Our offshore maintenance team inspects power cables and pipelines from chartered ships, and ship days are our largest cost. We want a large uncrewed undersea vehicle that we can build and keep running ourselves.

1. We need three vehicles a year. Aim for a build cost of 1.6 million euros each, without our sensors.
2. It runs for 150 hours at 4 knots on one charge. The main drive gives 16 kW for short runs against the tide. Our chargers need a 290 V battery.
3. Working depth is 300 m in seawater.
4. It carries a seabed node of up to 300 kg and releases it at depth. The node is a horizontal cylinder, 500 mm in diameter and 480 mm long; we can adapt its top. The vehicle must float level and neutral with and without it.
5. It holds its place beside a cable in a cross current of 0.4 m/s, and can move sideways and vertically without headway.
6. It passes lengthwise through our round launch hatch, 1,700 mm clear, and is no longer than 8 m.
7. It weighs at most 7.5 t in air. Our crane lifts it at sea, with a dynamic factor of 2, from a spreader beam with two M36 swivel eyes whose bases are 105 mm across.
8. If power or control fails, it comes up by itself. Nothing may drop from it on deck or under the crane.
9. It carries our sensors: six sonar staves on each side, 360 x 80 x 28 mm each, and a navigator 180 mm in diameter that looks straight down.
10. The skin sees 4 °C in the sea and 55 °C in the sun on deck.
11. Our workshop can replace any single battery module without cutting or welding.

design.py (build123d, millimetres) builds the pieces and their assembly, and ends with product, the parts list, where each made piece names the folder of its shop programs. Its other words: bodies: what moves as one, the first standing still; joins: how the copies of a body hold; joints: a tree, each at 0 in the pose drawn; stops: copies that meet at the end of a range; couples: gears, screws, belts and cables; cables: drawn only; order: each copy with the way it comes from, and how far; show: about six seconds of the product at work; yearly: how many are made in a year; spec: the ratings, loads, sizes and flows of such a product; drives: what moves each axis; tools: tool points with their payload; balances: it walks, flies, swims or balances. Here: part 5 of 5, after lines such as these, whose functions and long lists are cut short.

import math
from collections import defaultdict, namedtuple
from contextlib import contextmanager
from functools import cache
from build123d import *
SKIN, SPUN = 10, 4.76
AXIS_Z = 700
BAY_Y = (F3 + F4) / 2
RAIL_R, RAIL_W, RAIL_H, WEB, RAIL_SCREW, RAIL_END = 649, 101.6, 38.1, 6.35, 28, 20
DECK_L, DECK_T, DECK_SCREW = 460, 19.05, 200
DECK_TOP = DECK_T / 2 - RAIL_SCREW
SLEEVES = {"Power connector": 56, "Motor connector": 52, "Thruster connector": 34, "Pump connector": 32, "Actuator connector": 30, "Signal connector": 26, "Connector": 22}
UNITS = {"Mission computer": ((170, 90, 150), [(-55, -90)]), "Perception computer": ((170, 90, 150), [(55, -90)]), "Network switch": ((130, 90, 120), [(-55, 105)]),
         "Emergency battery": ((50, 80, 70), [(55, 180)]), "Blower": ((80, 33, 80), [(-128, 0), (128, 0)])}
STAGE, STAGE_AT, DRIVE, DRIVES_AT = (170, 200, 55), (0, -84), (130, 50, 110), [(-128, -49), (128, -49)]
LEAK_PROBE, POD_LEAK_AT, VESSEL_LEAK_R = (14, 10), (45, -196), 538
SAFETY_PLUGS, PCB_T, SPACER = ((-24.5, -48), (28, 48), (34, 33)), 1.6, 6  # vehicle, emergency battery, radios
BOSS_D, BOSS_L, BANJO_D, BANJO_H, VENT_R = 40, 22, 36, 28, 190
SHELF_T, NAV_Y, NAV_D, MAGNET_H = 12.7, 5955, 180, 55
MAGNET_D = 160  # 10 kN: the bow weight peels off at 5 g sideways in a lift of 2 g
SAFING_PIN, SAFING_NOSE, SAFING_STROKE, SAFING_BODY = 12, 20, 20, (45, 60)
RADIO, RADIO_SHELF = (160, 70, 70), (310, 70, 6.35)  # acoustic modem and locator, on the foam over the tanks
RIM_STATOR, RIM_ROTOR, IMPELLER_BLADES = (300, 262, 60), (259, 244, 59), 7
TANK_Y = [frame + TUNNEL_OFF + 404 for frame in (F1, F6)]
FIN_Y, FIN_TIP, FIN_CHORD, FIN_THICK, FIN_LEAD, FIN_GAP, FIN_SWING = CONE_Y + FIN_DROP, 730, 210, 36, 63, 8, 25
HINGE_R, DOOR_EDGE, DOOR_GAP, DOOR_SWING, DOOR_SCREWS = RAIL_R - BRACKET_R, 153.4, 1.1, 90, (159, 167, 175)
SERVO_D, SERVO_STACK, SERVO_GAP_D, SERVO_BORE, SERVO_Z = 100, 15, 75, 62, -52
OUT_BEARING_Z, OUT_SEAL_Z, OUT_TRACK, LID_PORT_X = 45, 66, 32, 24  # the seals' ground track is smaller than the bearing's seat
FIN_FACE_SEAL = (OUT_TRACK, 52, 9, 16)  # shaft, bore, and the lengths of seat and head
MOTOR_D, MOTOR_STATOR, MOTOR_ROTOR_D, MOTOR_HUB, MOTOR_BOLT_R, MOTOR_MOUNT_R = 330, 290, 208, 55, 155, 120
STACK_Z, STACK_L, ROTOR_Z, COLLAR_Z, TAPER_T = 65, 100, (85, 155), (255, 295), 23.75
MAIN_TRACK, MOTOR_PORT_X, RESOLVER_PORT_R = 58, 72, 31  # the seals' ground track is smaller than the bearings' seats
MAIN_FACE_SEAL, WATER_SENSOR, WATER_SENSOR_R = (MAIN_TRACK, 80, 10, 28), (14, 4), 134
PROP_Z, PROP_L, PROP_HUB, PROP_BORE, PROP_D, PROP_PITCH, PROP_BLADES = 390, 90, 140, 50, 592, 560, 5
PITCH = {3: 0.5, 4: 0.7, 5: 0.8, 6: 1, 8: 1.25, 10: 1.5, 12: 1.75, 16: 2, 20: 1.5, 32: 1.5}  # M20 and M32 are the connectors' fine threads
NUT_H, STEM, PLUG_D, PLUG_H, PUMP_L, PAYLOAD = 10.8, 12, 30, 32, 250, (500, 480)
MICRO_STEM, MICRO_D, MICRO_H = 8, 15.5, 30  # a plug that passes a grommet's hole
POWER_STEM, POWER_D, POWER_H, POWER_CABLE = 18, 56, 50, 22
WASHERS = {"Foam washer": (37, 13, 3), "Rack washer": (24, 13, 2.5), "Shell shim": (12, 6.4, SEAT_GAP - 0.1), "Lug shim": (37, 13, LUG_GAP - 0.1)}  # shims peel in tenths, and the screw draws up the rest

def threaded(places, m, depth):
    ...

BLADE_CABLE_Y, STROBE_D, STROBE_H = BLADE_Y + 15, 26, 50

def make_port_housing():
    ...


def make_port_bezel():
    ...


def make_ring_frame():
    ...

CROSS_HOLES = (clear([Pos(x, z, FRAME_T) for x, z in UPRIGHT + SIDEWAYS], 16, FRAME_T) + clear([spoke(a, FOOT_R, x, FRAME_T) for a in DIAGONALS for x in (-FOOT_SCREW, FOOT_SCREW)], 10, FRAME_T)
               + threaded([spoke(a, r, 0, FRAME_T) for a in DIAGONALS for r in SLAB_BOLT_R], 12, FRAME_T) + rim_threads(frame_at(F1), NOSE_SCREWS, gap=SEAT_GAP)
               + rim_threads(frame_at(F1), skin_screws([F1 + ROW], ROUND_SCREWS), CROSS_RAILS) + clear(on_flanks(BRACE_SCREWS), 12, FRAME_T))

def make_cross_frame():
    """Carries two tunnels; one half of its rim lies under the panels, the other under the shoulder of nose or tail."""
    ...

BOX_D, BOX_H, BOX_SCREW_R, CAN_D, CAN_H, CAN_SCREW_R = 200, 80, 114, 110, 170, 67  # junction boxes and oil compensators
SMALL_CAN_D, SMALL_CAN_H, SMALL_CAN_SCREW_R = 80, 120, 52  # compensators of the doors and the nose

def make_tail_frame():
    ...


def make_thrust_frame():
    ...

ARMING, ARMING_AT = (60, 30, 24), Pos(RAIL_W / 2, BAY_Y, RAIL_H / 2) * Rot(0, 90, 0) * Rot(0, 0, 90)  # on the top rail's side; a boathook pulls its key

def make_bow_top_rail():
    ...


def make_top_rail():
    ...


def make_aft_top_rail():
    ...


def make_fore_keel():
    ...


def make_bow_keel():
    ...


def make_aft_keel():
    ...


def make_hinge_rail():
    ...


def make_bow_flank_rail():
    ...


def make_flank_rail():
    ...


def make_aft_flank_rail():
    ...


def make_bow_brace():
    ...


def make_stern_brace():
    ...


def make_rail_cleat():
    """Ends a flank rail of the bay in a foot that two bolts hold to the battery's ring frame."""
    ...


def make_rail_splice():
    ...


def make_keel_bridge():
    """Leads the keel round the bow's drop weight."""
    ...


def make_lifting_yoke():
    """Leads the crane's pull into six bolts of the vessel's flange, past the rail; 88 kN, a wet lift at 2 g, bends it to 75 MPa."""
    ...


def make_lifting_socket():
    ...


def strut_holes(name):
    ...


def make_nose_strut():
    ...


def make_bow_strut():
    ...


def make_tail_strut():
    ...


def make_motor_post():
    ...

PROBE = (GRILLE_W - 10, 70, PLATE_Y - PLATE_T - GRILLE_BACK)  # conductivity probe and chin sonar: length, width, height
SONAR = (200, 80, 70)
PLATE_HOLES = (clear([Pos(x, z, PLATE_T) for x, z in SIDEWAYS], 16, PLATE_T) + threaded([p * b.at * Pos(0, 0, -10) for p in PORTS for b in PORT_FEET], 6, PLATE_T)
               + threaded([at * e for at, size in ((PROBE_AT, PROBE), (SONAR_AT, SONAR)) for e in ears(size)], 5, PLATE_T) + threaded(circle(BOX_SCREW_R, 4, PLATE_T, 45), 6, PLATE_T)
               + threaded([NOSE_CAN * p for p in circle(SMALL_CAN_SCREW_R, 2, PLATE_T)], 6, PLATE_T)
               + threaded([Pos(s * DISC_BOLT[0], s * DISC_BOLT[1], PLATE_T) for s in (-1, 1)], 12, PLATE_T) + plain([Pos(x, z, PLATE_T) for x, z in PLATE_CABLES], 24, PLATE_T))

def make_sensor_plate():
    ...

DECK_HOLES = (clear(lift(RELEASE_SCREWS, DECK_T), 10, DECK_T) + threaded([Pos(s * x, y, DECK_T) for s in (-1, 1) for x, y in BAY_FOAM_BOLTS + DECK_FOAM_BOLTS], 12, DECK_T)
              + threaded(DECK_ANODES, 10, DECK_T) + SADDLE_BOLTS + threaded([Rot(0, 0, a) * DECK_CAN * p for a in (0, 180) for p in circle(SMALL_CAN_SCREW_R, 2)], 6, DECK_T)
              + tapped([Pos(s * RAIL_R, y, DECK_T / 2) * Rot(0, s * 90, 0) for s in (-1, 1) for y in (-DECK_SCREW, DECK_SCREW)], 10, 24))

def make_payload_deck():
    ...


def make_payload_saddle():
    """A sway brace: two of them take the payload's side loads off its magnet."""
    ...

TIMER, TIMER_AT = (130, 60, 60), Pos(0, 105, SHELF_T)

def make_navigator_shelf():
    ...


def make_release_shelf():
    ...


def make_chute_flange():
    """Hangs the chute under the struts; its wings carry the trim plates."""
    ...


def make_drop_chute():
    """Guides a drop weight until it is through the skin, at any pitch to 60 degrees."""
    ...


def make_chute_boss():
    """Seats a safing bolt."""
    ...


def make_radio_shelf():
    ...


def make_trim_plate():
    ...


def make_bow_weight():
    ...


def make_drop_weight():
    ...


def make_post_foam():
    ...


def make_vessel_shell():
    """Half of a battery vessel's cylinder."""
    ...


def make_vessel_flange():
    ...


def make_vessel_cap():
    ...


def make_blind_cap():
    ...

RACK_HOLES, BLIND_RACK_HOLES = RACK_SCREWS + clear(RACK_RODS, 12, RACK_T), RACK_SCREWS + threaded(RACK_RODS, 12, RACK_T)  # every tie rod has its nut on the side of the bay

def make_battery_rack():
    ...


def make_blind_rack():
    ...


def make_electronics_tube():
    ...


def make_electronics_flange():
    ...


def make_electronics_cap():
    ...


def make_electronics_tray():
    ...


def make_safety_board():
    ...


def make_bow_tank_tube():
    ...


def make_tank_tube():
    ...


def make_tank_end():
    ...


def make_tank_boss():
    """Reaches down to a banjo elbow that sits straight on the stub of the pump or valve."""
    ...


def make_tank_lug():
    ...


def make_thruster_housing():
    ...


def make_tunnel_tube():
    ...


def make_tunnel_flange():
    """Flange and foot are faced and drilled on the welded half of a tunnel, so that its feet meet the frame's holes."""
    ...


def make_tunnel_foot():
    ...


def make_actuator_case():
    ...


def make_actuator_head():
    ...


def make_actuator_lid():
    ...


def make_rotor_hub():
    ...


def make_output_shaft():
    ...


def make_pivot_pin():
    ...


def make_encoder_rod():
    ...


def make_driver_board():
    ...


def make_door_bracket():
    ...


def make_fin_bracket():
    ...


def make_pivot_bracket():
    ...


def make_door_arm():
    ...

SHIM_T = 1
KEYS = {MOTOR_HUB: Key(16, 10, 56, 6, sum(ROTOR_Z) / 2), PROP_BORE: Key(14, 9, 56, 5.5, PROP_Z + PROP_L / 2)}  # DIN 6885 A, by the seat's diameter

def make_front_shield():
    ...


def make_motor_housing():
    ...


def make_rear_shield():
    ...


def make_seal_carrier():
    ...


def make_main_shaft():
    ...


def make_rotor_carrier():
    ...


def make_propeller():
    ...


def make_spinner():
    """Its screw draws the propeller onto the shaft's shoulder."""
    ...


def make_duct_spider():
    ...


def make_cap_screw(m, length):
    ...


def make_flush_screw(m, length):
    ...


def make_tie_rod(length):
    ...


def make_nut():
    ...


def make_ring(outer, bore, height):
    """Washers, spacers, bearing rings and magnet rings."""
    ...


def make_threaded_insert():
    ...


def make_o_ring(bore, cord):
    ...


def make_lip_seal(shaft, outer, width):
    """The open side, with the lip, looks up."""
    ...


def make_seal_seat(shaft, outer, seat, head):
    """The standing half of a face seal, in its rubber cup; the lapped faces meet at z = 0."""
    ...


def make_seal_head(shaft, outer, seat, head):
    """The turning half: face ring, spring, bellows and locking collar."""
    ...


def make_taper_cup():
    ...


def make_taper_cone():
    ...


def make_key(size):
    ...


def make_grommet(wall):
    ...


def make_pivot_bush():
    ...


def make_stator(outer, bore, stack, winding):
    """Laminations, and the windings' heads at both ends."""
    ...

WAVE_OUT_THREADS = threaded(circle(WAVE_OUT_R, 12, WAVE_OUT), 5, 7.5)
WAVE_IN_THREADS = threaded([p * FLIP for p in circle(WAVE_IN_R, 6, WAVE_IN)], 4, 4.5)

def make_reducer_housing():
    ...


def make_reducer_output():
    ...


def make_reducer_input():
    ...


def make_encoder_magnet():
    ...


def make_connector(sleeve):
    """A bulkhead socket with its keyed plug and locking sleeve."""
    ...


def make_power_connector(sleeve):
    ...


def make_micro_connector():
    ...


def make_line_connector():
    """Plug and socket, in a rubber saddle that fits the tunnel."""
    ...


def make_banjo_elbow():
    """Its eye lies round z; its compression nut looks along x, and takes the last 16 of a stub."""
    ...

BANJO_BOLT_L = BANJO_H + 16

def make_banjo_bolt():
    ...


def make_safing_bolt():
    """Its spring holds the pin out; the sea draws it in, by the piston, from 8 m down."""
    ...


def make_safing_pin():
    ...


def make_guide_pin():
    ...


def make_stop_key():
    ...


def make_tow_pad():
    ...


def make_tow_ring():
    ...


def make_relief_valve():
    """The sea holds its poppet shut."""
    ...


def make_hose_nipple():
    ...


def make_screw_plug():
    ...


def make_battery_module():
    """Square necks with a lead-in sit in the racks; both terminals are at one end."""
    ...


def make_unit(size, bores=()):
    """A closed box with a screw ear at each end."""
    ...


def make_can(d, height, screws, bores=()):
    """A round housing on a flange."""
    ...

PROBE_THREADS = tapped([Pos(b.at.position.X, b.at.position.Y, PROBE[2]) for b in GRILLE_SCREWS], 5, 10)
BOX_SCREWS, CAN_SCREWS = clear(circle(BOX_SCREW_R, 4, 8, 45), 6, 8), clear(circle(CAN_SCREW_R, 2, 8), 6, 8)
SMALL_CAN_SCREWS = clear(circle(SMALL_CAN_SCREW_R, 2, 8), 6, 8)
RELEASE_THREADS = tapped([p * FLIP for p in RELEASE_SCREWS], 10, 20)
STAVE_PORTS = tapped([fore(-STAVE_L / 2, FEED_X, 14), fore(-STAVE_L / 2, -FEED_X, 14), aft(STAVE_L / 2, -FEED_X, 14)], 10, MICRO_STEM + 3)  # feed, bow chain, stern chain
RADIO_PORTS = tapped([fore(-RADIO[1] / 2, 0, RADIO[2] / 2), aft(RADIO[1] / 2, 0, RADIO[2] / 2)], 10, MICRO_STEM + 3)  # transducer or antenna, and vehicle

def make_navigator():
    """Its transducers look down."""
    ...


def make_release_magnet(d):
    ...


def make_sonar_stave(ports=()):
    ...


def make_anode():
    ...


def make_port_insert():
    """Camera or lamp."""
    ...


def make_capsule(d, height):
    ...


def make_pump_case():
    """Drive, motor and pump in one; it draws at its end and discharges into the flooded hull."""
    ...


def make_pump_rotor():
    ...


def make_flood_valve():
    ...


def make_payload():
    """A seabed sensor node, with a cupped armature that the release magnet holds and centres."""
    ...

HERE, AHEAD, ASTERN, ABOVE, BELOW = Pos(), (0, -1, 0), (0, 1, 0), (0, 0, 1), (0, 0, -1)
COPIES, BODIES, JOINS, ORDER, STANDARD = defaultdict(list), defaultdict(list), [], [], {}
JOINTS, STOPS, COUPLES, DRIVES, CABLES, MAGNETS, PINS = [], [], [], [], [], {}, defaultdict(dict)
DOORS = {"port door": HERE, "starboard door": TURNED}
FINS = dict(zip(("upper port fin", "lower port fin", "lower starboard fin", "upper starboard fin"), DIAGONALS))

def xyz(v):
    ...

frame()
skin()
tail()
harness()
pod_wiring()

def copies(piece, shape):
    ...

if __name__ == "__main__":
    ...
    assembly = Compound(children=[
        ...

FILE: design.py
        *copies("Post foam", make_post_foam()),  # Post foam
        *copies("Ring frame", make_ring_frame()),  # Ring frame
        *copies("Cross frame", make_cross_frame()),  # Cross frame
        *copies("Tail frame", make_tail_frame()),  # Tail frame
        *copies("Thrust frame", make_thrust_frame()),  # Thrust frame
        *copies("Top rail", make_top_rail()),  # Top rail
        *copies("Bow top rail", make_bow_top_rail()),  # Bow top rail
        *copies("Aft top rail", make_aft_top_rail()),  # Aft top rail
        *copies("Fore keel", make_fore_keel()),  # Fore keel
        *copies("Keel bridge", make_keel_bridge()),  # Keel bridge
        *copies("Bow keel", make_bow_keel()),  # Bow keel
        *copies("Aft keel", make_aft_keel()),  # Aft keel
        *copies("Hinge rail", make_hinge_rail()),  # Hinge rail
        *copies("Flank rail", make_flank_rail()),  # Flank rail
        *copies("Bow flank rail", make_bow_flank_rail()),  # Bow flank rail
        *copies("Aft flank rail", make_aft_flank_rail()),  # Aft flank rail
        *copies("Bow brace", make_bow_brace()),  # Bow brace
        *copies("Stern brace", make_stern_brace()),  # Stern brace
        *copies("Rail cleat", make_rail_cleat()),  # Rail cleat
        *copies("Rail splice", make_rail_splice()),  # Rail splice
        *copies("Nose strut", make_nose_strut()),  # Nose strut
        *copies("Bow strut", make_bow_strut()),  # Bow strut
        *copies("Tail strut", make_tail_strut()),  # Tail strut
        *copies("Motor post", make_motor_post()),  # Motor post
        *copies("Lifting yoke", make_lifting_yoke()),  # Lifting yoke
        *copies("Sensor plate", make_sensor_plate()),  # Sensor plate
        *copies("Payload deck", make_payload_deck()),  # Payload deck
        *copies("Payload saddle", make_payload_saddle()),  # Payload saddle
        *copies("Navigator shelf", make_navigator_shelf()),  # Navigator shelf
        *copies("Release shelf", make_release_shelf()),  # Release shelf
        *copies("Chute flange", make_chute_flange()),  # Chute flange
        *copies("Drop chute", make_drop_chute()),  # Drop chute
        *copies("Chute boss", make_chute_boss()),  # Chute boss
        *copies("Radio shelf", make_radio_shelf()),  # Radio shelf
        *copies("Battery rack", make_battery_rack()),  # Battery rack
        *copies("Blind rack", make_blind_rack()),  # Blind rack
        *copies("Fin bracket", make_fin_bracket()),  # Fin bracket
        *copies("Door bracket", make_door_bracket()),  # Door bracket
        *copies("Pivot bracket", make_pivot_bracket()),  # Pivot bracket
        *copies("Door arm", make_door_arm()),  # Door arm
        *copies("Rotor hub", make_rotor_hub()),  # Rotor hub
        *copies("Rotor carrier", make_rotor_carrier()),  # Rotor carrier
        *copies("Port housing", make_port_housing()),  # Port housing
        *copies("Port bezel", make_port_bezel()),  # Port bezel
        *copies("Thruster housing", make_thruster_housing()),  # Thruster housing
        *copies("Actuator case", make_actuator_case()),  # Actuator case
        *copies("Actuator head", make_actuator_head()),  # Actuator head
        *copies("Actuator lid", make_actuator_lid()),  # Actuator lid
        *copies("Front shield", make_front_shield()),  # Front shield
        *copies("Motor housing", make_motor_housing()),  # Motor housing
        *copies("Rear shield", make_rear_shield()),  # Rear shield
        *copies("Seal carrier", make_seal_carrier()),  # Seal carrier
        *copies("Duct spider", make_duct_spider()),  # Duct spider
        *copies("Electronics cap", make_electronics_cap()),  # Electronics cap
        *copies("Vessel shell", make_vessel_shell()),  # Vessel shell
        *copies("Vessel cap", make_vessel_cap()),  # Vessel cap
        *copies("Blind cap", make_blind_cap()),  # Blind cap
        *copies("Vessel flange", make_vessel_flange()),  # Vessel flange
        *copies("Electronics tube", make_electronics_tube()),  # Electronics tube
        *copies("Electronics flange", make_electronics_flange()),  # Electronics flange
        *copies("Tank tube", make_tank_tube()),  # Tank tube
        *copies("Bow tank tube", make_bow_tank_tube()),  # Bow tank tube
        *copies("Tank end", make_tank_end()),  # Tank end
        *copies("Tank lug", make_tank_lug()),  # Tank lug
        *copies("Tank boss", make_tank_boss()),  # Tank boss
        *copies("Tunnel tube", make_tunnel_tube()),  # Tunnel tube
        *copies("Tunnel flange", make_tunnel_flange()),  # Tunnel flange
        *copies("Tunnel foot", make_tunnel_foot()),  # Tunnel foot
        *copies("Electronics tray", make_electronics_tray()),  # Electronics tray
        *copies("Lifting socket", make_lifting_socket()),  # Lifting socket
        *copies("Output shaft", make_output_shaft()),  # Output shaft
        *copies("Pivot pin", make_pivot_pin()),  # Pivot pin
        *copies("Encoder rod", make_encoder_rod()),  # Encoder rod
        *copies("Main shaft", make_main_shaft()),  # Main shaft
        *copies("Propeller", make_propeller()),  # Propeller
        *copies("Spinner", make_spinner()),  # Spinner
        *copies("Trim plate", make_trim_plate()),  # Trim plate
        *copies("Bow weight", make_bow_weight()),  # Bow weight
        *copies("Drop weight", make_drop_weight()),  # Drop weight
        *copies("Driver board", make_driver_board()),  # Driver board
        *copies("Safety board", make_safety_board()),  # Safety board
        *copies("Servo stator", make_stator(SERVO_D, SERVO_GAP_D, SERVO_STACK, 6)),  # Servo stator
        *copies("Servo rotor", make_ring(SERVO_GAP_D - 1.2, SERVO_BORE, SERVO_STACK + 4)),  # Servo rotor
        *copies("Reducer housing", make_reducer_housing()),  # Reducer housing
        *copies("Reducer output", make_reducer_output()),  # Reducer output
        *copies("Reducer input", make_reducer_input()),  # Reducer input
        *copies("Main stator", make_stator(MOTOR_STATOR, MOTOR_ROTOR_D + 2, STACK_L, 18)),  # Main stator
        *copies("Main rotor", make_ring(MOTOR_ROTOR_D, 180, STACK_L)),  # Main rotor
        *copies("Resolver stator", make_ring(37, 20.6, 16)),  # Resolver stator
        *copies("Resolver rotor", make_ring(20, 9.53, 16)),  # Resolver rotor
        *copies("Thruster stator", make_ring(*RIM_STATOR)),  # Thruster stator
        *copies("Thruster rotor", make_ring(*RIM_ROTOR)),  # Thruster rotor
        *copies("Pump case", make_pump_case()),  # Pump case
        *copies("Pump rotor", make_pump_rotor()),  # Pump rotor
        *copies("Flood valve", make_flood_valve()),  # Flood valve
        *copies("Taper bearing cup", make_taper_cup()),  # Taper bearing cup
        *copies("Taper bearing cone", make_taper_cone()),  # Taper bearing cone
        *copies("Bearing 6007 inner ring", make_ring(44, 35, 14)),  # Bearing 6007 inner ring
        *copies("Bearing 6007 outer ring", make_ring(62, 44.1, 14)),  # Bearing 6007 outer ring
        *copies("Bearing 6210 inner ring", make_ring(62, 50, 20)),  # Bearing 6210 inner ring
        *copies("Bearing 6210 outer ring", make_ring(90, 62.1, 20)),  # Bearing 6210 outer ring
        *copies("Fin shaft seal", make_lip_seal(OUT_TRACK, 52, 7)),  # Fin shaft seal
        *copies("Main shaft seal", make_lip_seal(MAIN_TRACK, 80, 8)),  # Main shaft seal
        *copies("Fin seal seat", make_seal_seat(*FIN_FACE_SEAL)),  # Fin seal seat
        *copies("Fin seal head", make_seal_head(*FIN_FACE_SEAL)),  # Fin seal head
        *copies("Main seal seat", make_seal_seat(*MAIN_FACE_SEAL)),  # Main seal seat
        *copies("Main seal head", make_seal_head(*MAIN_FACE_SEAL)),  # Main seal head
        *copies("Rotor key", make_key(KEYS[MOTOR_HUB])),  # Rotor key
        *copies("Propeller key", make_key(KEYS[PROP_BORE])),  # Propeller key
        *copies("Bearing shim", make_ring(109.8, 100, SHIM_T)),  # Bearing shim
        *copies("Lock washer", make_ring(25.4, 17, 3)),  # Lock washer
        *copies("Grommet", make_grommet(WEB)),  # Grommet
        *copies("Mast grommet", make_grommet(SPUN)),  # Mast grommet
        *copies("Pivot bush", make_pivot_bush()),  # Pivot bush
        *copies("Spacer", make_ring(6, 3.2, SPACER)),  # Spacer
        *copies("Foam washer", make_ring(*WASHERS["Foam washer"])),  # Foam washer
        *copies("Rack washer", make_ring(*WASHERS["Rack washer"])),  # Rack washer
        *copies("Shell shim", make_ring(*WASHERS["Shell shim"])),  # Shell shim
        *copies("Lug shim", make_ring(*WASHERS["Lug shim"])),  # Lug shim
        *copies("Nut M12", make_nut()),  # Nut M12
        *copies("Encoder magnet", make_encoder_magnet()),  # Encoder magnet
        *copies("Threaded insert", make_threaded_insert()),  # Threaded insert
        *copies("Connector", make_connector(SLEEVES["Connector"])),  # Connector
        *copies("Signal connector", make_connector(SLEEVES["Signal connector"])),  # Signal connector
        *copies("Actuator connector", make_connector(SLEEVES["Actuator connector"])),  # Actuator connector
        *copies("Pump connector", make_connector(SLEEVES["Pump connector"])),  # Pump connector
        *copies("Thruster connector", make_connector(SLEEVES["Thruster connector"])),  # Thruster connector
        *copies("Micro connector", make_micro_connector()),  # Micro connector
        *copies("Line connector", make_line_connector()),  # Line connector
        *copies("Power connector", make_power_connector(SLEEVES["Power connector"])),  # Power connector
        *copies("Motor connector", make_power_connector(SLEEVES["Motor connector"])),  # Motor connector
        *copies("Relief valve", make_relief_valve()),  # Relief valve
        *copies("Leak probe", make_capsule(*LEAK_PROBE)),  # Leak probe
        *copies("Water sensor", make_capsule(*WATER_SENSOR)),  # Water sensor
        *copies("Oil connector", make_connector(SLEEVES["Actuator connector"])),  # Oil connector
        *copies("Hose nipple", make_hose_nipple()),  # Hose nipple
        *copies("Banjo elbow", make_banjo_elbow()),  # Banjo elbow
        *copies("Banjo bolt", make_banjo_bolt()),  # Banjo bolt
        *copies("Screw plug", make_screw_plug()),  # Screw plug
        *copies("Battery module", make_battery_module()),  # Battery module
        *copies("Battery manager", make_battery_module()),  # Battery manager
        *copies("Thruster drive", make_unit(DRIVE)),  # Thruster drive
        *copies("Propulsion inverter", make_unit(STAGE)),  # Propulsion inverter
        *copies("Power converter", make_unit(STAGE)),  # Power converter
        *copies("Mission computer", make_unit(UNITS["Mission computer"][0])),  # Mission computer
        *copies("Perception computer", make_unit(UNITS["Perception computer"][0])),  # Perception computer
        *copies("Network switch", make_unit(UNITS["Network switch"][0])),  # Network switch
        *copies("Emergency battery", make_unit(UNITS["Emergency battery"][0])),  # Emergency battery
        *copies("Blower", make_unit(UNITS["Blower"][0])),  # Blower
        *copies("Arming switch", make_unit(ARMING)),  # Arming switch
        *copies("Stop key", make_stop_key()),  # Stop key
        *copies("Tow pad", make_tow_pad()),  # Tow pad
        *copies("Tow ring", make_tow_ring()),  # Tow ring
        *copies("Guide pin", make_guide_pin()),  # Guide pin
        *copies("Release timer", make_unit(TIMER)),  # Release timer
        *copies("Safing bolt", make_safing_bolt()),  # Safing bolt
        *copies("Safing pin", make_safing_pin()),  # Safing pin
        *copies("Acoustic modem", make_unit(RADIO, RADIO_PORTS)),  # Acoustic modem
        *copies("Locator", make_unit(RADIO, RADIO_PORTS)),  # Locator
        *copies("Junction box", make_can(BOX_D, BOX_H, BOX_SCREWS)),  # Junction box
        *copies("Oil compensator", make_can(CAN_D, CAN_H, CAN_SCREWS)),  # Oil compensator
        *copies("Small compensator", make_can(SMALL_CAN_D, SMALL_CAN_H, SMALL_CAN_SCREWS)),  # Small compensator
        *copies("Navigator", make_navigator()),  # Navigator
        *copies("Payload magnet", make_release_magnet(MAGNET_D)),  # Payload magnet
        *copies("Drop magnet", make_release_magnet(MAGNET_D)),  # Drop magnet
        *copies("Sonar stave", make_sonar_stave()),  # Sonar stave
        *copies("Hub stave", make_sonar_stave(STAVE_PORTS)),  # Hub stave
        *copies("Chin sonar", make_unit(SONAR)),  # Chin sonar
        *copies("Water probe", make_unit(PROBE, PROBE_THREADS)),  # Water probe
        *copies("Camera", make_port_insert()),  # Camera
        *copies("Lamp", make_port_insert()),  # Lamp
        *copies("Strobe", make_capsule(STROBE_D, STROBE_H)),  # Strobe
        *copies("Antenna", make_capsule(32, 60)),  # Antenna
        *copies("Anode", make_anode()),  # Anode
        *copies("Payload", make_payload()),  # Payload
        *copies("Cap screw M3x12", make_cap_screw(3, 12)),  # Cap screw M3x12
        *copies("Cap screw M3x14", make_cap_screw(3, 14)),  # Cap screw M3x14
        *copies("Cap screw M4x10", make_cap_screw(4, 10)),  # Cap screw M4x10
        *copies("Cap screw M5x10", make_cap_screw(5, 10)),  # Cap screw M5x10
        *copies("Cap screw M5x12", make_cap_screw(5, 12)),  # Cap screw M5x12
        *copies("Cap screw M5x16", make_cap_screw(5, 16)),  # Cap screw M5x16
        *copies("Cap screw M5x20", make_cap_screw(5, 20)),  # Cap screw M5x20
        *copies("Cap screw M5x30", make_cap_screw(5, 30)),  # Cap screw M5x30
        *copies("Cap screw M6x16", make_cap_screw(6, 16)),  # Cap screw M6x16
        *copies("Cap screw M6x20", make_cap_screw(6, 20)),  # Cap screw M6x20
        *copies("Cap screw M6x25", make_cap_screw(6, 25)),  # Cap screw M6x25
        *copies("Cap screw M6x35", make_cap_screw(6, 35)),  # Cap screw M6x35
        *copies("Cap screw M6x65", make_cap_screw(6, 65)),  # Cap screw M6x65
        *copies("Cap screw M8x20", make_cap_screw(8, 20)),  # Cap screw M8x20
        *copies("Cap screw M8x25", make_cap_screw(8, 25)),  # Cap screw M8x25
        *copies("Cap screw M8x35", make_cap_screw(8, 35)),  # Cap screw M8x35
        *copies("Cap screw M8x50", make_cap_screw(8, 50)),  # Cap screw M8x50
        *copies("Cap screw M10x25", make_cap_screw(10, 25)),  # Cap screw M10x25
        *copies("Cap screw M10x30", make_cap_screw(10, 30)),  # Cap screw M10x30
        *copies("Cap screw M10x35", make_cap_screw(10, 35)),  # Cap screw M10x35
        *copies("Cap screw M10x40", make_cap_screw(10, 40)),  # Cap screw M10x40
        *copies("Cap screw M10x60", make_cap_screw(10, 60)),  # Cap screw M10x60
        *copies("Cap screw M10x70", make_cap_screw(10, 70)),  # Cap screw M10x70
        *copies("Cap screw M12x25", make_cap_screw(12, 25)),  # Cap screw M12x25
        *copies("Cap screw M12x35", make_cap_screw(12, 35)),  # Cap screw M12x35
        *copies("Cap screw M12x40", make_cap_screw(12, 40)),  # Cap screw M12x40
        *copies("Cap screw M12x45", make_cap_screw(12, 45)),  # Cap screw M12x45
        *copies("Cap screw M12x50", make_cap_screw(12, 50)),  # Cap screw M12x50
        *copies("Cap screw M12x70", make_cap_screw(12, 70)),  # Cap screw M12x70
        *copies("Cap screw M16x55", make_cap_screw(16, 55)),  # Cap screw M16x55
        *copies("Cap screw M16x60", make_cap_screw(16, 60)),  # Cap screw M16x60
        *copies("Cap screw M16x75", make_cap_screw(16, 75)),  # Cap screw M16x75
        *copies("Cap screw M16x80", make_cap_screw(16, 80)),  # Cap screw M16x80
        *copies("Cap screw M16x130", make_cap_screw(16, 130)),  # Cap screw M16x130
        *copies("Flush screw M6x20", make_flush_screw(6, 20)),  # Flush screw M6x20
        *copies("Flush screw M6x25", make_flush_screw(6, 25)),  # Flush screw M6x25
        *copies("Flush screw M8x25", make_flush_screw(8, 25)),  # Flush screw M8x25
        *copies("Flush screw M12x60", make_flush_screw(12, 60)),  # Flush screw M12x60
        *copies("O-ring 55x2.62", make_o_ring(55, 2.62)),  # O-ring 55x2.62
        *copies("O-ring 96x2.62", make_o_ring(96, 2.62)),  # O-ring 96x2.62
        *copies("O-ring 106x2.62", make_o_ring(106, 2.62)),  # O-ring 106x2.62
        *copies("O-ring 153x2.62", make_o_ring(153, 2.62)),  # O-ring 153x2.62
        *copies("O-ring 286x2.62", make_o_ring(286, 2.62)),  # O-ring 286x2.62
        *copies("O-ring 433x5.33", make_o_ring(433, 5.33)),  # O-ring 433x5.33
        *copies("O-ring 457x5.33", make_o_ring(457, 5.33)),  # O-ring 457x5.33
        *copies("O-ring 1111x7", make_o_ring(1111, 7)),  # O-ring 1111x7
        *copies("O-ring 1135x7", make_o_ring(1135, 7)),  # O-ring 1135x7
        *copies("Tie rod M12x90", make_tie_rod(90)),  # Tie rod M12x90
        *copies("Tie rod M12x140", make_tie_rod(140)),  # Tie rod M12x140
        *copies("Tie rod M12x180", make_tie_rod(180)),  # Tie rod M12x180
        *copies("Tie rod M12x290", make_tie_rod(290)),  # Tie rod M12x290
        *copies("Tie rod M12x330", make_tie_rod(330)),  # Tie rod M12x330
        *copies("Tie rod M12x380", make_tie_rod(380)),  # Tie rod M12x380
        *copies("Tie rod M12x480", make_tie_rod(480)),  # Tie rod M12x480
        *copies("Tie rod M12x590", make_tie_rod(590)),  # Tie rod M12x590
        *copies("Tie rod M12x850", make_tie_rod(850)),  # Tie rod M12x850
    ])


def threads(bores, male=False):
    return [{"male": male, "d": b.d, "pitch": PITCH[b.d], "from": xyz(b.at.position), "to": xyz((b.at * Pos(0, 0, -b.depth)).position)} for b in bores]


def bought(name, material, finish, grams, **more):
    return {"bought": name, "material": material, "finish": finish, "grams": grams, **more}


HULL_PAINT, ANODISED, ALLOY, STAINLESS, ACETAL = "#121923 paint", "dark grey anodised aluminium", "aluminium 6061-T6", "stainless steel 316", "acetal (POM)"
MADE = [
    ("aluminium 5052-H32", HULL_PAINT, "Nose, Upper aft shell, Lower aft shell, Tail cone"),
    ("ABS", HULL_PAINT, "Bow panel, Bow mouth panel, Belly panel, Belly mouth panel, Aft panel, Aft mouth panel, Bay top panel, Bay side panel, Door"),
    ("ABS", "#39444f plastic", "Bow window, Aft window"),
    ("rubber CR", "#4d5f72 plastic", "Chin dome"),
    ("PA12", HULL_PAINT, "Blade, Mast, Grille"),
    ("aluminium A356", ANODISED, "Impeller"),
    ("acrylic", "clear", "Port dome"),
    (ACETAL, "#d5dde0 plastic", "Nose inlet, Bow inlet"),
    ("phenolic laminate", "#3a3026 plastic", "Thruster bearing"),
    (ACETAL, "#151c26 plastic", "Stern inlet, Tail inlet, Fin"),
    ("aluminium A356", "#59636d paint", "Duct"),
    ("foam", "yellow plastic", "Tunnel foam, Wide foam, Solid foam, Nose foam, Vessel foam, Foam disc, Tank foam, Aft tank foam, Tail foam, Stern foam, Thin foam, Bay foam, Deck foam, "
                               "Crown foam, Dome foam, Corner foam, Bilge foam, Aft bilge foam, Collar foam, Post foam, Hub foam, Window foam, Diagonal foam, Gap foam"),
    (ALLOY, "aluminium", "Ring frame, Cross frame, Tail frame, Thrust frame, Top rail, Fore keel, Keel bridge, Bow keel, Aft keel, Hinge rail, Flank rail, Nose strut, Bow strut, Tail strut, Motor post, Lifting yoke, Sensor plate, Payload deck, "
                         "Bow top rail, Aft top rail, Bow flank rail, Aft flank rail, Bow brace, Stern brace, Rail cleat, Rail splice, Chute boss, Radio shelf, Blind rack, "
                         "Payload saddle, Navigator shelf, Release shelf, Chute flange, Drop chute, Battery rack, Fin bracket, Door bracket, Pivot bracket, Door arm, Rotor hub, Rotor carrier"),
    (ALLOY, ANODISED, "Port housing, Port bezel, Thruster housing, Actuator case, Actuator head, Actuator lid, Front shield, Motor housing, Rear shield, Seal carrier, Duct spider, Electronics cap"),
    (ALLOY, "grey paint", "Vessel shell, Vessel cap, Blind cap, Vessel flange, Electronics tube, Electronics flange, Bow tank tube, Tank tube, Tank end, Tank lug, Tank boss"),
    (ALLOY, HULL_PAINT, "Tunnel tube, Tunnel flange, Tunnel foot"),
    ("aluminium 5052-H32", "aluminium", "Electronics tray"),
    (STAINLESS, "stainless steel", "Lifting socket, Output shaft, Pivot pin, Encoder rod, Main shaft, Thruster runner"),
    ("phosphor bronze", "bronze", "Propeller, Spinner"),
    ("mild steel S235", "yellow paint", "Trim plate, Bow weight, Drop weight"),
    ("FR4", "green plastic", "Driver board, Safety board"),
]
SHARED = {"Bow inlet": "body_inlet", "Stern inlet": "body_inlet"}
ROD_SEATS = {"Blind rack": BLIND_RACK_HOLES, "Cross frame": CROSS_HOLES, "Payload deck": DECK_HOLES, "Sensor plate": PLATE_HOLES, "Bow strut": strut_holes("bow_strut"), "Tail strut": strut_holes("tail_strut")}
SERVO, REDUCER = "frameless servo motor kit, 100 outside, 15 stack, 2.4 N m, 48 V, with Hall sensors", "strain wave reducer, hollow unit 32, 100 to 1, 137 N m, bore 36"

MAIN, RIM_DRIVE = "frameless torque motor 290 x 100, bore 180, 305 N m, 16 kW, 300 V", "potted rim motor 300 x 60, bore 244, 16 N m, 2.5 kW, 300 V, sensorless"
PUMP, RESOLVER, TAPER = "subsea seawater pump with motor, check valve and a 24 V valve output, 8 L/min at 40 bar, 300 V 750 W", "frameless resolver size 15, 37 x 16", "tapered roller bearing, 60 bore, 110 outside, ISO 355 3EB"
STEM_THREAD, POWER_THREAD = threads(threaded([HERE], 20, STEM), True), threads(threaded([HERE], 32, POWER_STEM), True)
SAFING, TOW = "hydrostatic safing bolt M20x1.5, pin 12, stroke 20, held out by its spring and drawn in by the sea at 0.8 bar", "folding pad eye, ring 16, four M8 holes, working load 20 kN, stainless steel A4"
BOUGHT = {
    "Servo stator": bought(SERVO, "electrical steel and copper", "copper", 509), "Servo rotor": bought(SERVO, "steel and magnets", "bright steel", 177),
    "Reducer housing": bought(REDUCER, "alloy steel", "grey steel", 3060), "Reducer output": bought(REDUCER, "bearing steel", "bright steel", 900, threads=threads(WAVE_OUT_THREADS)),
    "Reducer input": bought(REDUCER, "alloy steel", "bright steel", 400, threads=threads(WAVE_IN_THREADS)),
    "Main stator": bought(MAIN, "electrical steel and copper", "copper", 27000), "Main rotor": bought(MAIN, "steel and magnets", "bright steel", 6400),
    "Resolver stator": bought(RESOLVER, "electrical steel and copper", "copper", 60), "Resolver rotor": bought(RESOLVER, "electrical steel and copper", "bright steel", 25),
    "Thruster stator": bought(RIM_DRIVE, "electrical steel and copper in epoxy", "black plastic", 5600), "Thruster rotor": bought(RIM_DRIVE, "steel and magnets in epoxy", "black plastic", 2300),
    "Pump case": bought(PUMP, "duplex stainless steel", "stainless steel", 6500), "Pump rotor": bought(PUMP, "duplex stainless steel", "stainless steel", 2000),
    "Flood valve": bought("subsea solenoid valve with flowmeter, 40 bar, 24 V 15 W", "duplex stainless steel", "stainless steel", 3500),
    "Taper bearing cup": bought(TAPER, "bearing steel 100Cr6", "ground steel", 290), "Taper bearing cone": bought(TAPER, "bearing steel 100Cr6", "ground steel", 590),
    **{f"Bearing {size} {ring} ring": bought(f"ball bearing {size}, {sizes}", "bearing steel 100Cr6", "ground steel", g) for size, sizes, grams in ((6007, "35 x 62 x 14", (55, 100)), (6210, "50 x 90 x 20", (160, 300)))
       for ring, g in zip(("inner", "outer"), grams)},
    "Fin shaft seal": bought("rotary shaft seal 32 x 52 x 7, type A, nbr", "rubber NBR", "black rubber", 17.9), "Main shaft seal": bought("rotary shaft seal 58 x 80 x 8, type A, nbr", "rubber NBR", "black rubber", 35),
    **{f"{kind} seal {half}": bought(f"mechanical face seal {sizes[0]} x {sizes[1]} for seawater, silicon carbide pair, rubber bellows and locking collar", "silicon carbide and stainless steel", "stainless steel", g)
       for kind, sizes, grams in (("Fin", FIN_FACE_SEAL, (30, 80)), ("Main", MAIN_FACE_SEAL, (60, 240))) for half, g in zip(("seat", "head"), grams)},
    "Rotor key": bought("parallel key DIN6885 A 16 x 10 x 56, stainless steel A4", STAINLESS, "stainless steel", 67), "Propeller key": bought("parallel key DIN6885 A 14 x 9 x 56, stainless steel A4", STAINLESS, "stainless steel", 52),
    "Bearing shim": bought("laminated shim 100 x 109.8 x 1, peeled to 0.05 of end play", STAINLESS, "stainless steel", 13), "Lock washer": bought("wedge-locking washer pair M16, 25.4 x 3, stainless steel A4", STAINLESS, "stainless steel", 6),
    "Grommet": bought("split grommet, bore 9, hole 18, wall 6.4", "rubber EPDM", "black rubber", 3), "Mast grommet": bought("split grommet, bore 9, hole 18, wall 4.8", "rubber EPDM", "black rubber", 3),
    "Pivot bush": bought("flanged plain bush 30 x 34 x 26, flange 42, plastic", ACETAL, "grey plastic", 9),
    "Spacer": bought("aluminium round spacer M3 x 6, plain, outside 6", "aluminium", "aluminium", 0.3), "Foam washer": bought("large washer ISO7093 M12, 37 x 3, stainless steel A4", STAINLESS, "stainless steel", 22),
    "Rack washer": {"bought": "ISO7089 M12", "material": STAINLESS, "finish": "stainless steel"}, "Shell shim": bought("laminated shim washer 6.4 x 12, 3 thick, self-adhesive, peeled to the gap", STAINLESS, "stainless steel", 1),
    "Lug shim": bought("laminated shim washer 13 x 37, 6 thick, peeled to the gap", STAINLESS, "stainless steel", 22),
    "Nut M12": {"bought": "ISO4032 M12", "material": STAINLESS, "finish": "stainless steel"}, "Threaded insert": {"bought": "INSERT M6x12"},
    "Encoder magnet": bought("encoder magnet, disc 6 x 3, NdFeB N35H, magnetised across its diameter", "nickel-plated neodymium magnet", "bright steel", 0.6),
    **{name: bought(f"subsea bulkhead connector M20x1.5 with keyed plug, shell {SLEEVES[name]}, {poles}", STAINLESS, colour + " rubber", g, threads=STEM_THREAD) for name, poles, colour, g in (
        ("Thruster connector", "3 poles, 600 V 25 A", "orange", 170), ("Pump connector", "4 poles, 600 V 10 A", "orange", 160), ("Actuator connector", "6 poles for 48 V 40 A, 24 V and CAN", "blue", 150),
        ("Signal connector", "25 poles, each signal on a pin of its own, 30 V 3 A", "yellow", 130), ("Connector", "8 poles for 24 V 6 A and Ethernet", "black", 110))},
    "Micro connector": bought("subsea micro bulkhead connector M10 with keyed plug, shell 15.5, 8 poles and one coaxial, 30 V 3 A", STAINLESS, "black rubber", 30, threads=threads(threaded([HERE], 10, MICRO_STEM), True)),
    "Line connector": bought("subsea in-line connector pair in a saddle, shell 34, 3 poles, 600 V 25 A", "polyurethane", "orange rubber", 180),
    "Motor connector": bought("subsea bulkhead connector M32x1.5 with keyed plug, shell 52, 3 poles, 600 V 125 A a pole", STAINLESS, "orange rubber", 620, threads=POWER_THREAD),
    "Power connector": bought("subsea bulkhead connector M32x1.5 with keyed plug, shell 56, 2 poles, 600 V 125 A a pole", STAINLESS, "orange rubber", 650, threads=POWER_THREAD),
    "Relief valve": bought("subsea pressure relief valve M32x1.5, bore 24, opens outward at 0.7 bar, shut against 60 bar", STAINLESS, "stainless steel", 380, threads=POWER_THREAD),
    "Leak probe": bought("water leak probe with two electrodes, 14 x 10, 3.3 V", "epoxy", "red plastic", 4),
    "Water sensor": bought("water-in-oil sensor, 14 x 4, 3.3 V", "epoxy", "red plastic", 1),
    "Release timer": bought("subsea emergency release timer with its own 24 V cell, heartbeat and safe inputs, and a depth switch that arms it below 12 m, 300 m", "titanium", "grey steel", 900),
    "Safing bolt": bought(SAFING, STAINLESS, "stainless steel", 520, threads=threads(threaded([HERE], 20, SAFING_NOSE), True)), "Safing pin": bought(SAFING, "duplex stainless steel", "stainless steel", 120),
    "Acoustic modem": bought("subsea acoustic modem and relocation pinger with its own cell, strobe feed-through, 16 to 30 V 3 W, 300 m", "titanium", "grey steel", 1400, threads=threads(RADIO_PORTS)),
    "Locator": bought("subsea locator beacon: satellite modem, GNSS receiver and UHF radio with its own cell for 30 days, 16 to 30 V 3 W, 300 m", "titanium", "grey steel", 1400, threads=threads(RADIO_PORTS)),
    "Tow pad": bought(TOW, STAINLESS, "blackened steel", 380), "Tow ring": bought(TOW, STAINLESS, "blackened steel", 450),
    "Guide pin": bought("locating pin 9 x 27 with tapered nose and M8 stud, stainless steel A4", STAINLESS, "stainless steel", 17, threads=threads(threaded([HERE], 8, 12), True)),
    "Banjo elbow": bought("banjo elbow for M20 with sealing rings and a compression nut for 14 tube, 100 bar", STAINLESS, "stainless steel", 170),
    "Banjo bolt": bought("hollow banjo bolt M20x1.5, bore 12", STAINLESS, "stainless steel", 115, threads=[{"male": True, "d": 20, "pitch": PITCH[20], "from": [0, 0, 4 - BANJO_H], "to": [0, 0, -BANJO_BOLT_L]}]),
    "Oil connector": bought("subsea bulkhead connector M20x1.5 with keyed plug and oil passage, 60 V 10 A", STAINLESS, "blue rubber", 150, threads=STEM_THREAD),
    "Hose nipple": bought("hose nipple M20x1.5 with sealing ring and ferrule", STAINLESS, "stainless steel", 90, threads=STEM_THREAD),
    "Screw plug": bought("screw plug DIN908 M20x1.5 with sealing ring, stainless steel A4", STAINLESS, "stainless steel", 45, threads=threads(threaded([HERE], 20, 14), True)),
    "Battery module": bought("lithium-ion battery module 58 V 9.7 kWh, with fuse, protection board, thermistors and rubber end pads", "cells in an aluminium case", "blue plastic", 54000),
    "Battery manager": bought("battery management unit with string isolators, contactors, fuse and insulation monitor and leak input, 300 V 125 A", "aluminium case", "grey plastic", 14000),
    "Thruster drive": bought("sensorless motor drive on a cold plate, 300 V 20 A", "aluminium case", "black anodised aluminium", 1100),
    "Propulsion inverter": bought("servo inverter on a cold plate, 300 V 60 A, 120 A peak, with resolver input", "aluminium case", "black anodised aluminium", 3200),
    "Power converter": bought("isolated DC converter on a cold plate, 300 V to 48 V 2 kW and 24 V 1 kW, with bus terminals, charging contactor, fused outputs and their insulation monitor", "aluminium case", "black anodised aluminium", 3000),
    "Mission computer": bought("fanless mission computer with data recorder, 24 V 60 W", "aluminium case", "aluminium", 2800),
    "Perception computer": bought("fanless graphics computer, 24 V 120 W", "aluminium case", "aluminium", 3000),
    "Network switch": bought("Ethernet switch with CAN gateway, 24 V 15 W", "aluminium case", "aluminium", 1100),
    "Emergency battery": bought("lithium-ion battery pack 18 V 60 Wh, five cells, with protection, balancing and thermistor", "cells in a plastic case", "blue plastic", 500),
    "Blower": bought("radial blower 80 x 80 x 33, 24 V 12 W", "PBT and copper", "black plastic", 170),
    "Arming switch": bought("magnet-operated subsea arming and stop switch, three poles, 24 V", "polyurethane", "red plastic", 80), "Stop key": bought("magnet key with pull ring, for the arming switch", "magnet in stainless steel", "red paint", 70),
    "Junction box": bought("oil-filled subsea junction box, 200 x 80", "acetal", "grey plastic", 3600), "Oil compensator": bought("oil compensator 1 L, 0.5 bar", "acetal", "grey plastic", 2100),
    "Small compensator": bought("oil compensator 0.3 L, 0.5 bar", "acetal", "grey plastic", 850),
    "Navigator": bought("fibre-optic inertial navigator with Doppler log, 24 V 20 W", "titanium", "grey steel", 10000),
    "Payload magnet": bought("subsea electro-permanent holding magnet 160 x 55, 10 kN, 16 to 30 V", "nickel-plated steel", "bright steel", 7800, threads=threads(RELEASE_THREADS)),
    "Drop magnet": bought("subsea electro-permanent holding magnet 160 x 55, 10 kN, 16 to 30 V", "nickel-plated steel", "bright steel", 7800, threads=threads(RELEASE_THREADS)),
    "Sonar stave": bought("flank sonar array stave, 24 V 10 W, Ethernet", "ceramic in polyurethane", "black rubber", 2200), "Chin sonar": bought("forward-looking multibeam sonar, 24 V 40 W", "titanium and polyurethane", "black rubber", 3000),
    "Hub stave": bought("flank sonar array stave with three ports, 24 V 10 W, Ethernet", "ceramic in polyurethane", "black rubber", 2200, threads=threads(STAVE_PORTS)),
    "Water probe": bought("conductivity, temperature and depth probe, 24 V", "titanium", "black plastic", 2400, threads=threads(PROBE_THREADS)),
    "Camera": bought("low-light camera module, 24 V 5 W", "aluminium and glass", "black plastic", 180), "Lamp": bought("LED lamp module, 24 V 20 W", "aluminium and glass", "aluminium", 200),
    "Strobe": bought("potted strobe and acoustic modem transducer, 16 to 30 V 5 W", "polyurethane", "#59636d plastic", 50), "Antenna": bought("potted satellite and GNSS antenna", "polyurethane", "black plastic", 80),
    "Anode": bought("sacrificial anode 150 x 50 x 30, aluminium-zinc-indium", "aluminium", "zinc", 530),
    "Payload": bought("seabed sensor node", "aluminium and steel", "orange paint", 150000, prop=True),
}
PIECES = {name: {"folder": SHARED.get(name, name.lower().replace(" ", "_")), "material": material, "finish": finish} for material, finish, names in MADE for name in names.split(", ")}
for name, bores in ROD_SEATS.items():
    PIECES[name]["threads"] = threads([b for b in bores if b.kind in ("blind", "through")])
DARK_SCREW = {"material": STAINLESS, "finish": "blackened steel"}

product = {
    "name": "Large uncrewed undersea vehicle",
    "yearly": 3,
    "pieces": {**PIECES, **BOUGHT, **{name: {"bought": size, **({"material": "rubber NBR"} if name.startswith("O-ring") else DARK_SCREW if name.startswith("Flush") else {"material": STAINLESS, "finish": "stainless steel"})} for name, size in STANDARD.items()}},
    "bodies": {"hull": ["Ring frame-1"], **BODIES},
    "joins": JOINS,
    "joints": JOINTS,
    "stops": STOPS,
    "couples": COUPLES,
    "drives": DRIVES,
    "tools": [{"on": "Payload magnet-1", "at": [0, BAY_Y, AXIS_Z + DECK_TOP - DECK_T - MAGNET_H], "payload_kg": 300}],
    "balances": True,
    # 290 V bus: two batteries of four strings, 125 A each, behind their managers' fuses and contactors, on power connectors and 2 x 25 mm2. It feeds the propulsion inverter (main motor, 55 A, 110 A peak,
    #   on motor connectors and 3 x 16 mm2, orange cable low to port), four thruster drives (9 A, 18 A peak, an orange cable each to the connector on its tunnel), two pumps (2.6 A; each pump's drive works
    #   its flood valve) and the converter: 197 A at the most. Both batteries are charged through the converter's contactor, from the fore cap's top socket; that and the data socket beside it lie under the hand hole.
    # 48 V, 40 A: from the converter to six driver boards (6 A each), with CAN; doors by their own cables, fins (24 A) by the tail's power cable and junction box. Each board reads its motor's Hall sensors and its encoder magnet.
    # 24 V, 40 A: computers, switch, blowers and safety board; flank staves in a chain from the middle one on each side; camera, lamp, probe and chin sonar by the nose's junction box; navigator by the tail's.
    # Commands: CAN from the switch's gateway to inverter, thruster drives, converter, pumps, driver boards and safety board. The tail's signal cable brings the resolver to the inverter,
    #   the navigator to the switch, and the stern release and the main motor's water sensor to the safety board.
    # Reserve, 3 A: the 24 V, or the 18 V emergency battery when that fails or is not yet up. It feeds safety board and release magnets, and from the board's radio plug strobe, acoustic modem and locator.
    #   Modem and locator have cells of their own too, and the antenna's lead ends on the locator. The arming switch's second pole switches the battery in, and the safety board charges it from the 24 V.
    # Release: each drop weight has a timer with its own cell, outside the vessels, which is armed only below 12 m, and never while the arming switch's third pole says safe. Once armed, it lets go on the safety board's command,
    #   when the board's heartbeat stops, below 330 m, or when the mission's time is up. The magnets hold without current, and above 8 m two sprung pins stand in each weight's groove.
    # Stop: the safety board closes the contactors' loop only while the stop key is on its switch, the watchdog is fed and no leak is sensed. Two probes in the electronics vessel go to the board, one in each battery vessel to its manager.
    # The bus and the low rails float, watched by insulation monitors; screws in bare threads bond all metal to the frame and the anodes.
    # Blue lines are oil hoses. Every oil-filled housing has a compensator; the fins' leads lie in oil-filled hoses; motors are filled under vacuum. All are drawn as cables
    "cables": CABLES,
    "order": ORDER,
    "show": [{"move": {"propeller": 720}, "seconds": 1.2, "steady": True},
             {"move": {"propeller": 1440, **{name: FIN_SWING for name in FINS}}, "seconds": 1.2},
             {"move": {"propeller": 2160, **{name: FIN_SWING * (1 if a < 180 else -1) for name, a in FINS.items()}}, "seconds": 1.2},
             {"move": {**{name: 0 for name in FINS}, **{d["joint"]: 1080 for d in DRIVES if d["joint"].endswith(("1", "2", "pump"))}}, "seconds": 1.2},
             {"move": {name: DOOR_SWING for name in DOORS}, "seconds": 1.5},
             {"move": {name: 0 for name in DOORS}, "seconds": 1.2}],
    "spec": {"size": [1400, 7000, None], "grams": 6500000, "volts": 290, "watts": 16000, "ip": 68, "run_hours": 150, "mates": [["Lifting socket-1", "M36x4"], ["Lifting socket-2", "M36x4"]]},
}
